We supply crews who lay irrigation lines and pond plumbing, and who cut vinyl hose and flexible PVC pipe on site all day.
We want a hand-held pipe cutter for them, 20,000 a year.

1. It must take vinyl hose up to 51 mm outside, and flexible PVC pipe of nominal 1/2 to 1-1/2 inch (21.3 to 48.3 mm outside).
2. Once the hose is in place, a cut should take no more than 3 seconds.
3. The largest hose needs about 500 N at its centre. One hand squeezing with 300 N should be enough.
4. Most cuts are on pipe of nominal 1 inch (33.4 mm) or less. To start these, the hand must not have to span more than 90 mm, measured over the grips at the middle of the hand.
5. Cut ends must be square within 2 mm across the largest hose, so that fittings seal.
6. It must open again by itself after each cut.
7. For carrying it must stay shut, with the edge at least 1 mm behind any face that a finger can touch. One hand must be able to free it.
8. Shut, it must fit a pouch of 280 x 65 x 30 mm. It may weigh 350 g at most.
9. A 600 N squeeze must leave no lasting bend.
10. It is used in water, mud and sun, and must last 50,000 cuts with nothing replaced but the blade.
11. Crews must be able to change the blade with ordinary hand tools.
12. The maker is a hand-tool works. Neither handle may need more than two machining set-ups, and one person must be able to assemble the tool at a bench with a small press.

The designer's answer:

**Force against hand span**

A 51 mm hose sits with its centre 69 mm from the pivot, so 500 N there needs 500 x 0.069 = 34.5 N·m. With 300 N, the middle of the hand must then be 115 mm out. But a 33.4 mm pipe is first touched at about 30 degrees of opening, where the grips would span about 97 mm at that radius. At 80 mm out they span about 80 mm.

The two needs conflict, and most cuts are on small pipe. I centre the finger hollows 80 mm out and run the grips on to 165 mm, so that a whole hand can move back to 120 mm for more force. Grips 20 mm shorter would stop it at 100 mm, where 300 N gives only 300 x 100 / 69 = 435 N. For strength I take the 600 N squeeze 120 mm out, as far back as a whole hand fits: 72 N·m, or 1,040 N at the hose.

**One stroke or several**

A ratchet would supply the force easily and shorten each squeeze. It would also spread the blade's travel over several squeezes inside the 3 seconds, and add a pawl and teeth that work in mud. I choose two plain levers crossing at one pivot. The cost is a wide opening: the blade first touches a 51 mm hose at about 46 degrees, and it must open to 52 degrees to let the hose past the nose. The gap there is about 52 mm.

**Parting the last of the wall**

A blade closing on a flat anvil must touch it to finish the cut, and that blunts the edge. Instead the hose lies in a hook of 25.5 mm radius with a slot down its middle. The edge passes the cradle's face and goes on into the slot: 1.9 mm when latched and 3.2 mm at the closing stop, still at least 1.3 mm from the slot's floor. The same slot sheathes the edge for carrying. A rim the full 22 mm wide supports the hose on both sides of the cut.

The slot is 1.9 mm wide for a 1.4 mm blade. The bore fits let the tip stray about 0.34 mm, the side play 0.05 mm and the blade's own slit 0.19 mm, about 0.6 mm in all. That is more than the 0.25 mm of side clearance, but the edge still meets the opening, whose half width is 0.95 mm. A funnel in the nose guides the blade in. Its flanks lean about 7 degrees and the honed faces 12, so the flank touches the blade behind the edge.

**Blade and its drive**

The blade is stainless steel 420, hardened, because it works wet. It is bevelled equally on both sides so that it has no bias to one side. It is pierced and blanked from strip, then ground after hardening.

Clamping it with screws would rely on friction. Here the pivot sleeve and two 3 mm spring pins pass through closed holes in the tang. The front pin, 38.5 mm from the pivot, drives the blade: 34.5 / 0.0385 = 900 N at the 500 N cut. It presses on the blade's hole with 900 / (3 x 1.4) = 214 MPa. The rear hole is 0.1 mm wider, so the front pin takes the load first.

**Two cast handles**

Each handle combines a grip, a hollow for the spring and pivot faces; one also has the hook. Folded steel would need several pieces joined for this. Glass-filled nylon would have little margin when wet: the upper grip sees about 106 MPa just behind the front pin at 600 N (47 N·m on a U-section of about 4,000 mm⁴, 9 mm to the outer fibre). Aluminium A380 yields near 160 MPa, and 20,000 a year pays for dies.

Die casting asks for 1.5 degrees of draft outside, 2 degrees in the cores and rounded corners. The jaw handle's window and grip channel are formed from above, and its throat and funnel from below. The thin blade slot can't be cored well, so it is sawn, and it runs out through the nose to give the saw a straight way. Pivot, cheeks and slot are finished in one set-up. The blade handle needs two, one for each side. Both handles are powder coated, with bores, slots, thrust faces and stops kept bare.

**A pivot that can be tightened**

With a plain screw as the pivot, its thread would wear the cast bores. A hardened sleeve nut, 6.97 mm in 7 mm bores, carries the load instead. The blade handle's bosses measure 15.1 mm over their faces and the cheeks stand 15.2 mm apart. The sleeve ends 0.5 mm below the near flank, so an M4 screw can draw the cheeks in and take up play and later wear. Thread lock holds the setting.

**Opening by itself**

A spring round the pivot has only (15.2 - 12) / 2 = 1.6 mm on each side of the neck. I put a torsion spring in the lower grip, where its coil lies on the channel's floor. One end hooks into the wall and the long leg slides under the roof of the upper grip.

The wire is 1.7 mm spring steel, with 5.9 turns of 14 mm mean diameter, which gives about 5.4 N·mm per degree. Wound 87 degrees when latched, it gives 470 N·mm. At 78 mm that is 6 N on the roof, or about 5 N at the tails. The bending stress is near 1,070 MPa.

**Staying shut**

A wire loop hangs from the upper tail and hooks under the lower one, and the spring keeps it taut. A cast groove 2 mm deep leads each end of the loop from the grip's lower edge up to its hole. The ends reach 2 mm into the holes, so each leg is spread by only 2 mm to go in, where a plain flank would need 4 mm. The lower tail's corner is about 1.7 mm further from the hinge than the loop reaches, so the loop can't slide off under tension. Squeezing the tails frees it: the closing stop allows 165 x sin 1.15° = 3.3 mm. Small bumps on the lower tail also make the loop's legs spring outward by 0.4 mm a side.

**Bought parts and assembly**

Bought are one M4 x 6 truss head screw and two 3 x 22 mm ISO 8752 spring pins. The spring is hooked into the jaw handle first. The blade goes into the blade handle's slit and both pins are pressed through. This lever is fed through the window at the open angle, with the spring's long leg held back and then let into the upper channel. The greased sleeve nut enters from the far side and the screw from the near side. The loop is sprung in last.

**Check against the brief**

1. Sizes: met, with about 1 mm to spare at the nose for a 51 mm hose. An oversize hose must be squeezed in.
2. Three seconds: to be tested.
3. 500 N from a 300 N squeeze: to be tested. A whole hand moved back to 120 mm gives 300 x 120 / 69 = 522 N, less 5 x 165 / 69 = 12 N for the spring and some for friction, but at the hollows it gives only 300 x 80 / 69 = 350 N. The grips stand about 130 mm apart at 120 mm when the blade first touches the largest hose, so it must be tested whether one hand can start at the hollows and move back during the cut. If it can't, the largest hose needs a harder squeeze or a second hand. That would miss this need, and the drive would have to change to a ratchet.
4. Span for 33.4 mm pipe: met only while the hand keeps the spring from opening the grips further, with about 80 mm at first touch and 89 mm as the pipe passes the nose. Let go, they open to about 105 mm, as a 51 mm hose needs, which is over the limit and more than many hands span. This stays open until a nearer stop for small pipe is added or the buyer agrees to holding the grips back.
5. Squareness: to be tested. The blade's flex is the unknown.
6. Opening by itself: to be tested. I estimate only 1.2 N left on the roof at full opening, so dirt or dry grease could stop it short. The spring would then need more preload.
7. Carrying: the edge is met, 1.9 mm behind the cradle's face. Staying shut when knocked or dropped, and freeing the loop with one hand, are to be tested.
8. Pouch and mass: met, 272 x 61 x 26.5 mm over loop and screw head, and about 292 g.
9. 600 N squeeze: to be tested, 120 mm out. The upper grip then sees 600 x 0.078 = 47 N·m and about 106 MPa, well under its yield near 160 MPa, but stress peaks at the blade's front hole and in the hook are not covered by it and must be worked out before release.
10. Weather and 50,000 cuts: to be tested. The spring, loop, sleeve nut, screw and pins are not stainless and need oil. Any that still rust too fast must be changed to stainless steel.
11. Blade change: met with a cross-head driver, a 3 mm punch and a hammer, though the lever must come out first.
12. Set-ups: met, with one for the jaw handle and two for the blade handle. Assembly by one person: to be tested, as the spring's long leg must be held back while the lever is fed in. Only the pins need the press.

design.py (build123d, millimetres) builds the pieces and their assembly, and ends with product, the parts list, where each made piece names the folder of its shop programs.

FILE: design.py
"""Single-stroke cutter for hose and flexible PVC pipe."""
from functools import cache
from math import radians, tan

from build123d import *


# Handles and blade lie in XY about the pivot. An outline is a list of corners (x, y, radius).
PIVOT_HEIGHT = 23.2
PIVOT_BORE = 7
SHUT, OPEN = -1.15, 52  # the blade handle at its stops
BLADE_TILT = 4.5


def on_blade(along, across, turn=0):
    """A point given along and across the blade, with the blade handle opened by turn."""
    return tuple(Vector(along, across).rotate(Axis.Z, BLADE_TILT + turn))[:2]


# Both handles
WIDTH, DRAFT, CORE_DRAFT, CORE_R, ROOT_R, SAW_D = 22, 1.5, 2, 1.2, 0.8, 80
FLANK = WIDTH / 2
BACK_R, EDGE_R, HOLE_CHAMFER = 5, 1.5, 0.3
HOLLOWS, HOLLOW_PITCH, HOLLOW_LENGTH, HOLLOW_RAMP = 6, 16, 8.5, 2
HOLLOW_DEPTH, HOLLOW_R = 0.3, 6.3

# Blade
BLADE_T = 1.4
BLADE_BACK, BLADE_TIP, TIP_HOLES = -13.2, -95, [(-80.5, 0, 6.5), (-68.8, -2.3, 4.5)]
BLADE_EDGE, EDGE_END, BLADE_BORE = 13.5, -18, PIVOT_BORE + 0.1
BEVEL_WIDTH, BEVEL_ANGLE, HONE_ANGLE = 6.7, 4.5, 12
TANG_HOLES = [(37.7, 8, 3.1), (61.7, 6.7, 3.2)]  # the front pin drives the blade, the rear one sets it
TANG_END = 66
TANG = [(8, BLADE_BACK, 12), (21, -1.3, 10), (59, 0, 4), (TANG_END, 5, 2), (TANG_END, 10, 2),
        (10, BLADE_EDGE, 20)]
BLADE = [(BLADE_TIP, BLADE_EDGE, 1), (BLADE_TIP, -10.5, 2), (-90.5, BLADE_BACK, 8), *TANG]

# Blade handle
UPPER_BACK = [(160.4, 37.9, 0), (72, 17.2, 400), (8.5, 17.7, 0)]
UPPER_GRIP = [*UPPER_BACK, (12.8, 9.3, 3), (39, 1.1, 8), (92, 6.9, 400), (163, 27, 2)]
UPPER_HOLLOW = 41.5  # along the back to the first finger hollow
NECK_WIDTH, NECK_R = 12, 1
BOSS_WIDTH, BOSS_D, BOSS_STOCK = 15.1, 15.5, 0.4  # thrust bosses, faced and greased
CHIN, HEEL = -13.5, -1.5  # the neck's stop faces, across the blade
NECK = [(-16, 16.7, 2), (-16, on_blade(-17.1, CHIN)[1], 2), (*on_blade(9, CHIN), 12), (*on_blade(22, HEEL), 8),
        (*on_blade(40, HEEL), 0), (40, 16, 0), (12, 17.5, 20)]  # between the cheeks
PINS = [on_blade(x, y) for x, y, _ in TANG_HOLES]
LATCH_HOLE, LATCH_HOLE_D = (149.2, 27), 2
LATCH_GROOVE_DEPTH = 2  # the grooves lead the loop's ends up to their holes
LATCH_GROOVE = [(147.6, 15, 0), (150.8, 15, 0), (150.8, 28.6, 1.5), (147.6, 28.6, 1.5)]
CHANNEL_WIDTH, POCKET_WIDTH = 13.7, 6.2
CHANNEL = [(39, -20, 0), (160, -20, 0), (158.2, 34.1, 1.5), (88, 19.7, 250), (51, 15.3, 120), (40.2, 15.3, 1.5)]
POCKETS = [(-13.7, -20, 0), (35.2, -20, 0), (34, 14.3, 1.5), (13, 14.3, 1.5), (12, -16, 0), (10, -16, 0),
           (9, 14.3, 1.5), (-12.5, 13.8, 1.5)]  # in the neck, between the cross walls that guide the tang
TANG_SLOT, TANG_SAW_PATH = BLADE_T + 0.1, [(-60, -25), (41, -25)]

# Jaw handle
CRADLE_R = 25.5  # hose to 51 (2 inch) outside, PVC pipe to nominal 1-1/2 inch (48.3)
RIM_R, RIM_SLOPE, BLEND_R, WEB_R = 30, 10, 4.5, 2.8
WEB_WIDTH = 6
LOWER_BACK = [(-66, -7, 0), (-12, -18.6, 60), (48, -24.8, 150), (145, -5.7, 60), (164.9, -4.8, 0)]
JAW = [(-88, -21.5, 0), *LOWER_BACK, (165.7, 4.7, 2.5), (155, 5.4, 50), (53, -5.8, 150), (-46, 26.7, 30),
       (-104, 26.7, 27), (-107.5, -18, 10)]
LOWER_HOLLOW = 108  # along the back to the first finger hollow
TAIL_ROUND = [(155, -5.5, 0), (165.2, -4.8, 6.5), (166.5, 4, 0), (170, -8, 0)]  # eased for the loop to pass
NOSE = -92
MOUTH = [(NOSE, -30, 0), (NOSE, 29.5, CRADLE_R), (-29, -14.1, 30), (10, -30, 0)]
RECESS = [(-125, -40, 10), (-96.5, -40, 10), (-96.5, 30, RIM_R), (-34, -1.3, 5.5), (-48.5, 21, 4), (-15, 50, 10),
          (-125, 50, 10)]
BUMP, BUMP_R, BUMP_HEIGHT = (155.6, 1.8), 1.8, 0.8
WINDOW_WIDTH, THROAT_NOSE_WIDTH = 14.2, 5.5
OPEN_STOP = [(*on_blade(-20, CHIN, OPEN), 0), (*on_blade(-11.3, CHIN, OPEN), 1)]
SHUT_STOP = [(*on_blade(30.5, HEEL, SHUT), 0.5), (*on_blade(36, HEEL, SHUT), 0.5)]
WINDOW = [(-25, 35, 0), (-23, -24, 0), *OPEN_STOP, (29.8, -19.4, 1.5), *SHUT_STOP, (36.8, -19.8, 1.5), (55, -20.4, 50),
          (144.7, -2.5, 60), (161.5, -2, 1.5), (163, 35, 0)]  # runs on as the grip's channel
THROAT = [(-49, -30, 0), (-26.2, -30, 0), (-27.8, 17.8, 1.5), (-41, 22.2, 1.5), (-41.5, 6, 6), (-47.8, 4, 1.5)]
THROAT_NOSE = [(-56, -30, 0), (-35, -30, 0), (-36, 19.5, 1.5), (-44.2, 22.3, 1.5), (-44.8, 7, 4), (-54.7, 7, 1.5)]
FORK_WIDTH, FORK_SAW_D, FORK_SAW_PATH = BOSS_WIDTH + 0.1, 60, [(15, 45), (7, 21)]  # the cheeks' faced insides
HOOK_SLOT, HOOK_SAW_PATH = BLADE_T + 0.5, [(-150, -36), (-38, -24)]  # runs out through the nose
LEAD_IN = [(-10, 8, 1.8), (-30, 9.5, 7)]  # (y, length, width) of the funnel in the nose, flatter than the hone

# Pivot and pins
NUT_AF, NUT_HEAD, NUT_CHAMFER, NUT_POCKET, NUT_PLAY = 10, 2.5, 1.2, 1.3, 0.9
SLEEVE_D, SLEEVE_EDGE, NUT_BLANK_D = PIVOT_BORE - 0.03, 0.4, 12
TAKE_UP = 0.5  # the sleeve ends under the flank, so the screw draws the cheeks up to the bosses
SLEEVE_LENGTH = WIDTH - NUT_POCKET - TAKE_UP
THREAD, PITCH, THREAD_DEPTH, DRILL_DEPTH, SCREW_LENGTH = 4, 0.7, 7.5, 9.6, 6  # M4
SCREW_HEAD_D, SCREW_HEAD_H, SCREW_TURN = 9.4, 2.5, -25  # JIS B 1111 truss head
PIN_D, PIN_WALL, PIN_SLIT = 3, 0.6, 0.4  # ISO 8752: 3.3 to 3.5 across when free, drawn as pressed in

# Opening spring
SPRING_WIRE, LEG_SLANT = 1.7, 56
COIL_CENTRE, COIL_R, COIL_PITCH, COILS = (59.5, -11.5), 7, 1.75, 6  # lies on the floor of the lower channel
SHORT_LEG, SHORT_SLANT, PEG, PEG_R = 18, 14, 5.3, 2.6  # its end is bent aside, into the far wall
PEG_HOLE, PEG_HOLE_D = Vector(-SHORT_LEG, COIL_R).rotate(Axis.Z, SHORT_SLANT) + COIL_CENTRE, 3.2
RISE, KNEE, LONG_LEG, SKID, SKID_END, LEG_R = 15.5, 39, 68, 45, 1, 6  # the skid bears on the upper channel's roof
LEG_ROLL = 2  # leans the long leg away from the channel's wall
COIL_PRELOAD, KNEE_PRELOAD = 87, 9  # degrees from the free shape to the latched one
COIL_ANGLE = 360 * COILS + SHORT_SLANT - LEG_SLANT
COIL_LENGTH = COIL_PITCH * COIL_ANGLE / 360

# Latch loop
LOOP_WIRE, LOOP_LENGTH, LOOP_LEAN = 1.6, 33.3, 5.4
LOOP_SPAN, LOOP_END, LOOP_END_R, LOOP_R = WIDTH + LOOP_WIRE + 0.8, 5.2, 2.4, 4


def outline(corners, plane=Plane.XY):
    with BuildSketch(plane) as sketch:
        with BuildLine():
            FilletPolyline([c[:2] for c in corners], radius=[c[2] for c in corners], close=True)
        make_face()
    return sketch.sketch


def slab(corners, bottom, top, angle, level=0):
    """An outline extruded with draft; it has its true size at level."""
    with BuildPart() as part:
        extrude(outline(corners, Plane.XY.offset(bottom)), top - bottom, dir=(0, 0, 1))
        draft(faces().filter_by(Axis.Z, reverse=True), Plane.XY.offset(level), angle)
    return part.part


def core(corners, width, way):
    """A room that a slide forms; it widens along y the way that the slide leaves."""
    with BuildPart() as part:
        extrude(outline(corners), width / 2, both=True)
        draft(faces().filter_by(Axis.Z), Plane.XZ, way * CORE_DRAFT)
        sides = faces().sort_by(Axis.Z)
        fillet(sides[0].edges() + sides[-1].edges(), CORE_R)
    return part.part


def saw_cut(path, width, d=SAW_D):
    with BuildPart() as cut:
        with BuildSketch():
            SlotCenterPoint((Vector(path[0]) + path[1]) / 2, path[1], d)
        extrude(amount=width / 2, both=True)
    return cut.part


def edges_at(part, *points):
    return [min(part.edges(), key=lambda edge: edge.distance_to(point)) for point in points]


def finger_hollows(back, first):
    """What the finger hollows take from one side of a grip's back."""
    end, ramp, lean = HOLLOW_LENGTH / 2, HOLLOW_LENGTH / 2 + HOLLOW_RAMP, tan(radians(DRAFT))
    with BuildPart() as hollow:
        for x, lift in (-ramp, 1), (-end, 0), (end, 0), (ramp, 1):
            floor, side = HOLLOW_DEPTH - lift, FLANK + 0.15 + lift / 2
            add(outline([(floor - lean, -1, 0), (floor + side * lean, side, HOLLOW_R), (9, side, 0), (9, FLANK + 3, 0),
                         (-3, FLANK + 3, 0), (-3, -1, 0)], Plane.YZ.offset(x)))
        loft(ruled=True)
    with BuildLine() as spine:
        FilletPolyline([c[:2] for c in back], radius=[c[2] for c in back[1:-1]])
    path = spine.wire()
    spots = [(first + k * HOLLOW_PITCH) / path.length for k in range(HOLLOWS)]
    return [Plane(path @ spot, path % spot, (0, 0, 1)) * hollow.part for spot in spots]


@cache
def jaw_body():
    """The outside of the jaw handle."""
    with BuildPart() as recess:
        add(slab(RECESS, WEB_WIDTH / 2, FLANK + 1, -RIM_SLOPE, FLANK))
        fillet(edges().group_by(Axis.Z)[0], BLEND_R)
    with BuildPart() as pocket:  # keys the sleeve nut and leads it into the bore
        with BuildSketch(Plane.XY.offset(-FLANK)):
            RegularPolygon((NUT_AF + NUT_PLAY) / 2, 6, major_radius=False)
        extrude(amount=NUT_POCKET, taper=5)
        fillet(edges().group_by(Axis.Z)[-1], 0.5)
        with Locations((0, 0, NUT_POCKET - FLANK)):
            Cone(PIVOT_BORE / 2 + 0.6, PIVOT_BORE / 2 - 0.2, 0.8)
    with BuildPart() as body:
        add(slab(JAW, -3, FLANK, DRAFT))
        fillet(edges_at(body, (80, -17, FLANK)), BACK_R)  # back of the grip
        add(slab(MOUTH, -4, FLANK + 1, -DRAFT), mode=Mode.SUBTRACT)
        add(recess, mode=Mode.SUBTRACT)
        fillet(edges_at(body, (-65, 26, WEB_WIDTH / 2)), WEB_R)  # crest of the hook
        fillet(edges_at(body, (0, 12, FLANK), (-40, -6, FLANK), (-91, -21, 3)), EDGE_R)  # cheek, cradle and nose
        add(slab(TAIL_ROUND, -4, FLANK + 1, -DRAFT), mode=Mode.SUBTRACT)
        add(finger_hollows(LOWER_BACK, LOWER_HOLLOW), mode=Mode.SUBTRACT)
        with Locations((*BUMP, FLANK + BUMP_HEIGHT - BUMP_R)):  # the loop springs over it
            Sphere(BUMP_R, rotation=(0, 90, 0))
        split(bisect_by=Plane.XY)
        mirror(about=Plane.XY)
        add(pocket, mode=Mode.SUBTRACT)
        with BuildSketch(Plane.XY.offset(-FLANK)), Locations(PEG_HOLE):  # cored for the spring's end
            Circle(PEG_HOLE_D / 2)
        extrude(amount=FLANK / 2, taper=4, mode=Mode.SUBTRACT)
    return body.part


@cache
def jaw_cores():
    """Window and channel, drawn upward; the throat behind the cradle and the funnel, drawn downward."""
    with BuildPart() as throat:
        for y, length, width in LEAD_IN:  # leads a blade that stands off centre into the slot
            with BuildSketch(Plane((NOSE, y), (1, 0, 0), (0, -1, 0))):
                RectangleRounded(length, width, ROOT_R)
        loft()
        add([core(THROAT, WINDOW_WIDTH, -1), core(THROAT_NOSE, THROAT_NOSE_WIDTH, -1)])
    return [core(WINDOW, WINDOW_WIDTH, 1), throat.part]


def make_jaw_handle():
    with BuildPart() as handle:
        add(jaw_body())
        add(jaw_cores(), mode=Mode.SUBTRACT)
        add(saw_cut(HOOK_SAW_PATH, HOOK_SLOT), mode=Mode.SUBTRACT)
        add(saw_cut(FORK_SAW_PATH, FORK_WIDTH, FORK_SAW_D), mode=Mode.SUBTRACT)
        with Locations((0, 0, FLANK)):
            CounterSinkHole(PIVOT_BORE / 2, PIVOT_BORE / 2 + HOLE_CHAMFER, counter_sink_angle=90)
    return handle.part


@cache
def lever_body():
    """The outside of the blade handle, as cast."""
    with BuildPart() as neck:
        add(slab(NECK, -2, NECK_WIDTH / 2, DRAFT))
        fillet(edges().group_by(Axis.Z)[-1], NECK_R)
        with BuildSketch(Plane.XY.offset(NECK_WIDTH / 2)):  # thrust boss
            Circle(BOSS_D / 2)
        extrude(amount=(BOSS_WIDTH - NECK_WIDTH) / 2 + BOSS_STOCK, taper=30)
        fillet(edges_at(neck, (0, BOSS_D / 2, NECK_WIDTH / 2)), ROOT_R)
    with BuildPart() as body:
        add(slab(UPPER_GRIP, -3, FLANK, DRAFT))
        fillet(edges_at(body, (72, 20, FLANK)), BACK_R)  # back of the grip
        fillet(edges_at(body, (72, 5, FLANK)), EDGE_R)  # step, lip and tail
        add(neck)
        split(bisect_by=Plane.XY)
        fillet(edges_at(body, (25, 5.5, NECK_WIDTH / 2)), ROOT_R)  # foot of the step
        add(finger_hollows(UPPER_BACK, UPPER_HOLLOW), mode=Mode.SUBTRACT)
        add(slab(LATCH_GROOVE, FLANK - LATCH_GROOVE_DEPTH, FLANK + 1, -CORE_DRAFT, FLANK), mode=Mode.SUBTRACT)
        mirror(about=Plane.XY)
    return body.part


@cache
def lever_core():
    return core(CHANNEL, CHANNEL_WIDTH, -1) + core(POCKETS, POCKET_WIDTH, -1)


def make_blade_handle():
    near, far = Plane.XY.offset(FLANK), Plane.YX.offset(FLANK)
    with BuildPart() as handle:
        add(lever_body())
        add(lever_core(), mode=Mode.SUBTRACT)
        add(saw_cut(TANG_SAW_PATH, TANG_SLOT), mode=Mode.SUBTRACT)
        with BuildSketch(Plane.XY.offset(BOSS_WIDTH / 2), Plane.YX.offset(BOSS_WIDTH / 2)):
            Circle(BOSS_D / 2)
        extrude(amount=2 * BOSS_STOCK, mode=Mode.SUBTRACT)
        with Locations((0, 0, BOSS_WIDTH / 2)):
            CounterSinkHole(PIVOT_BORE / 2, PIVOT_BORE / 2 + HOLE_CHAMFER, counter_sink_angle=90)
        with Locations(near), Locations(PINS):
            Hole(PIN_D / 2)
        with Locations(LATCH_HOLE), Locations(near, far):
            Hole(LATCH_HOLE_D / 2, FLANK)
    return handle.part


def make_blade():
    half = BLADE_T / 2
    with BuildPart() as blade:
        extrude(outline(BLADE), half, both=True)
        for x, y, d in *TIP_HOLES, *TANG_HOLES, (0, 0, BLADE_BORE):
            with Locations((x, y)):
                Hole(d / 2)
        with BuildSketch(Plane.YZ.offset(EDGE_END)):  # ground bevel and honed edge
            for width, angle in (BEVEL_WIDTH, BEVEL_ANGLE), (half / tan(radians(HONE_ANGLE)), HONE_ANGLE):
                with Locations(Location((BLADE_EDGE - width, half), -angle)):
                    Rectangle(width + 1, BLADE_T, align=Align.MIN)
            mirror(about=Plane.XZ)
        extrude(amount=BLADE_TIP, mode=Mode.SUBTRACT)
    return blade.part


def make_sleeve_nut():
    with BuildPart() as nut:
        with BuildSketch(Plane.XZ):
            Rectangle(NUT_BLANK_D / 2, NUT_HEAD, align=(Align.MIN, Align.MAX))
            Rectangle(SLEEVE_D / 2, SLEEVE_LENGTH, align=Align.MIN)
            chamfer(vertices().group_by(Axis.Y)[0].sort_by(Axis.X)[-1], NUT_CHAMFER)
            chamfer(vertices().group_by(Axis.Y)[-1].sort_by(Axis.X)[-1], SLEEVE_EDGE)
            fillet(vertices().sort_by_distance((SLEEVE_D / 2, 0))[0], SLEEVE_EDGE)
        revolve()
        with BuildSketch():
            RegularPolygon(NUT_AF / 2, 6, major_radius=False)
        extrude(amount=WIDTH, both=True, mode=Mode.INTERSECT)
        with Locations((0, 0, SLEEVE_LENGTH)):
            Hole((THREAD - PITCH) / 2, DRILL_DEPTH)
            CounterSinkHole(THREAD / 2, THREAD / 2 + HOLE_CHAMFER, THREAD_DEPTH, counter_sink_angle=90)
    return nut.part


def make_pivot_screw():
    with BuildPart() as screw:
        with BuildSketch(Plane.XZ):
            with BuildLine():
                side = Polyline((0, SCREW_HEAD_H), (0, -SCREW_LENGTH), (THREAD / 2, -SCREW_LENGTH), (THREAD / 2, 0),
                                (SCREW_HEAD_D / 2, 0), (SCREW_HEAD_D / 2, 0.6))
                TangentArc(side @ 0, side @ 1, tangent=(1, 0))
            make_face()
        revolve()
        for plane in Plane.XZ, Plane.YZ:  # No. 2 cross recess
            with BuildSketch(plane):
                Polygon((-0.7, 0), (0.7, 0), (2.4, SCREW_HEAD_H), (-2.4, SCREW_HEAD_H), align=None)
            extrude(amount=0.45, both=True, mode=Mode.SUBTRACT)
        Cone(0.5, 1.4, SCREW_HEAD_H, align=(Align.CENTER, Align.CENTER, Align.MIN), mode=Mode.SUBTRACT)
    return screw.part


def make_spring_pin():
    with BuildPart() as pin:
        Cylinder(PIN_D / 2, WIDTH)
        chamfer(edges().filter_by(GeomType.CIRCLE), 0.2)
        Hole(PIN_D / 2 - PIN_WALL)
        Box(PIN_D, PIN_SLIT, WIDTH, align=(Align.MIN, Align.CENTER, Align.CENTER), mode=Mode.SUBTRACT)
    return pin.part


def spring_path():
    """Short leg, coil and long leg, about the middle of the coil. Each leg starts at the coil."""
    start = Plane.XY.offset(-COIL_LENGTH / 2).rotated((0, 0, 90 + SHORT_SLANT))
    with BuildLine() as short_leg:
        FilletPolyline((COIL_R, 0), (COIL_R, SHORT_LEG), (COIL_R, SHORT_LEG, -PEG), radius=PEG_R)
    coil = start * Helix(COIL_PITCH, COIL_LENGTH, COIL_R, lefthand=True)
    with BuildLine() as long_leg:
        rise = Line((0, 0), (RISE, 0))
        knee = JernArc(rise @ 1, rise % 1, LEG_R, -KNEE)
        shank = PolarLine(knee @ 1, LONG_LEG, -KNEE)  # latched, it bows 1.5 mm
        skid = JernArc(shank @ 1, shank % 1, LEG_R, -SKID)
        PolarLine(skid @ 1, SKID_END, -KNEE - SKID)
    return start * short_leg.wire(), coil, Pos(coil @ 1) * Rot(Z=LEG_SLANT) * Rot(X=LEG_ROLL) * long_leg.wire()


def make_opening_spring():
    with BuildPart() as spring:
        for path in spring_path():
            with BuildSketch(Plane(path @ 0, (0, 0, 1), tuple(path % 0)[:2])):
                Circle(SPRING_WIRE / 2)
            sweep(path=path, is_frenet=len(path.edges()) == 1)
    return spring.part


def make_latch_loop():
    half = LOOP_SPAN / 2
    with BuildPart() as loop:
        with BuildLine() as path:
            FilletPolyline((0, 0, half - LOOP_END), (0, 0, half), (0, -LOOP_LENGTH, half), (0, -LOOP_LENGTH, -half),
                           (0, 0, -half), (0, 0, LOOP_END - half), radius=[LOOP_END_R, LOOP_R, LOOP_R, LOOP_END_R])
        with BuildSketch(Plane.XY.offset(half - LOOP_END)):
            Circle(LOOP_WIRE / 2)
        sweep(path=path.wire())
    return loop.part


if __name__ == "__main__":
    upright = Location((0, 0, PIVOT_HEIGHT), (90, 0, 0))
    pin = make_spring_pin()
    assembly = Compound(children=[
        upright * make_jaw_handle(),  # Jaw handle-1
        upright * make_blade_handle(),  # Blade handle-1
        upright * Rot(Z=BLADE_TILT) * make_blade(),  # Blade-1
        upright * Pos(Z=NUT_POCKET - FLANK) * make_sleeve_nut(),  # Sleeve nut-1
        upright * Pos(Z=FLANK) * Rot(Z=SCREW_TURN) * make_pivot_screw(),  # Pivot screw-1
        *[upright * Pos(*place) * pin for place in PINS],  # Spring pin
        upright * Pos(*COIL_CENTRE) * make_opening_spring(),  # Opening spring-1
        upright * Pos(*LATCH_HOLE) * Rot(Z=LOOP_LEAN) * make_latch_loop(),  # Latch loop-1
    ])

    def placed(point):
        return list((upright * Pos(Vector(point))).position)

    short_leg, _, long_leg = spring_path()
    pivot, across = placed((0, 0)), [0, -1, 0]
    red = "#861e1a paint"  # powder coat
    product = {
        "name": "Hose and PVC pipe cutter",
        "yearly": 20000,
        "pieces": {
            "Jaw handle": {"folder": "jaw_handle", "material": "aluminium A380", "finish": red},
            "Blade handle": {"folder": "blade_handle", "material": "aluminium A380", "finish": red},
            "Blade": {"folder": "blade", "material": "stainless steel 420", "finish": "stainless steel"},
            "Sleeve nut": {"folder": "sleeve_nut", "material": "bolt steel 23MnB4", "finish": "blackened steel"},
            "Opening spring": {"folder": "opening_spring", "material": "spring steel", "finish": "blackened steel"},
            "Latch loop": {"folder": "latch_loop", "material": "spring steel", "finish": "nickel", "flexible": True},
            "Pivot screw": {"bought": f"truss head screw JIS B 1111 M{THREAD} x {SCREW_LENGTH}, cross recess, thread lock",
                            "material": "steel", "finish": "blackened steel",
                            "threads": [{"male": True, "d": THREAD, "pitch": PITCH, "from": [0, 0, 0], "to": [0, 0, -SCREW_LENGTH]}]},
            "Spring pin": {"bought": f"slotted spring pin ISO 8752 {PIN_D} x {WIDTH}", "material": "spring steel",
                           "finish": "blackened steel"},
        },
        # The nut has play in its pocket, and the blade on its pins
        "bodies": {"jaw": ["Jaw handle-1", "Sleeve nut-1", "Pivot screw-1", "Opening spring-1"],
                   "lever": ["Blade handle-1", "Blade-1", "Spring pin-1", "Spring pin-2"],
                   "loop": ["Latch loop-1"]},
        "joins": [["Spring pin-1", "Blade handle-1", "press"], ["Spring pin-2", "Blade handle-1", "press"]],

        "joints": [{"name": "cut", "type": "hinge", "on": "jaw", "moves": "lever", "at": pivot, "axis": across,
                    "range": [SHUT, OPEN], "after": {"latch": 90}, "holds_by": ["Latch loop-1", "Jaw handle-1"]},  # when latched
                   # With the tool open, the loop swings further forward, up to the blade handle
                   {"name": "latch", "type": "hinge", "on": "lever", "moves": "loop", "at": placed(LATCH_HOLE), "axis": across,
                    "range": [-20, 262], "after": {"cut": SHUT}, "holds_by": "hand"}],
        "stops": [{"joint": "cut", "at": end, "between": ["Blade handle-1", "Jaw handle-1"]} for end in (SHUT, OPEN)],
        "bends": [["Latch loop-1", "Jaw handle-1"]],
        "springs": [{"copy": "Opening spring-1", "from": ["jaw", placed(short_leg @ 1 + COIL_CENTRE)],
                     "to": ["lever", placed(long_leg @ 1 + COIL_CENTRE)]}],  # the skid slides 54 mm on the greased roof

        "order": [{"put": ["Jaw handle-1"]},
                  {"put": ["Opening spring-1"], "turn": {"at": placed(PEG_HOLE), "axis": across, "angle": 85},
                   "path": [[0, -5, 0], [0, 0, 25]]},
                  {"group": "lever", "steps": [
                      {"put": ["Blade handle-1"]},
                      {"put": ["Blade-1"], "from": [0, 0, -1], "travel": 35},
                      {"put": ["Spring pin-1", "Spring pin-2"], "from": across, "travel": 25}]},
                  {"put": ["@lever"], "turn": {"at": pivot, "axis": across, "angle": OPEN},
                   "from": [1, 0, tan(radians(BLADE_TILT + OPEN))], "travel": 140},
                  {"put": ["Sleeve nut-1"], "from": [0, 1, 0], "travel": 25},
                  {"put": ["Pivot screw-1"], "from": across, "travel": 15},
                  {"put": ["Latch loop-1"], "path": [[0, 0, -8], [25, 0, 0]]}],  # its legs are spread to enter the holes
        "show": [{"move": {"cut": SHUT}, "seconds": 0.4}, {"move": {"latch": 90}, "seconds": 0.7},
                 {"move": {"cut": OPEN}, "seconds": 1.5}, {"move": {"cut": SHUT}, "seconds": 2.3},
                 {"move": {"latch": 0}, "seconds": 0.7}, {"move": {"cut": 0}, "seconds": 0.4}],
        "stands": False,
        "spec": {"size": [272, None, 61], "grams": 292,
                 "work": [{"drive": "cut", "by": "hand", "out": "cut", "travel": 50, "newtons": 500 * 69}],  # 500 N at the cradle
                 "loads": [{"joint": "cut", "newtons": 400}]},  # a hand's full squeeze; the proof load is 1.5 times this
    }
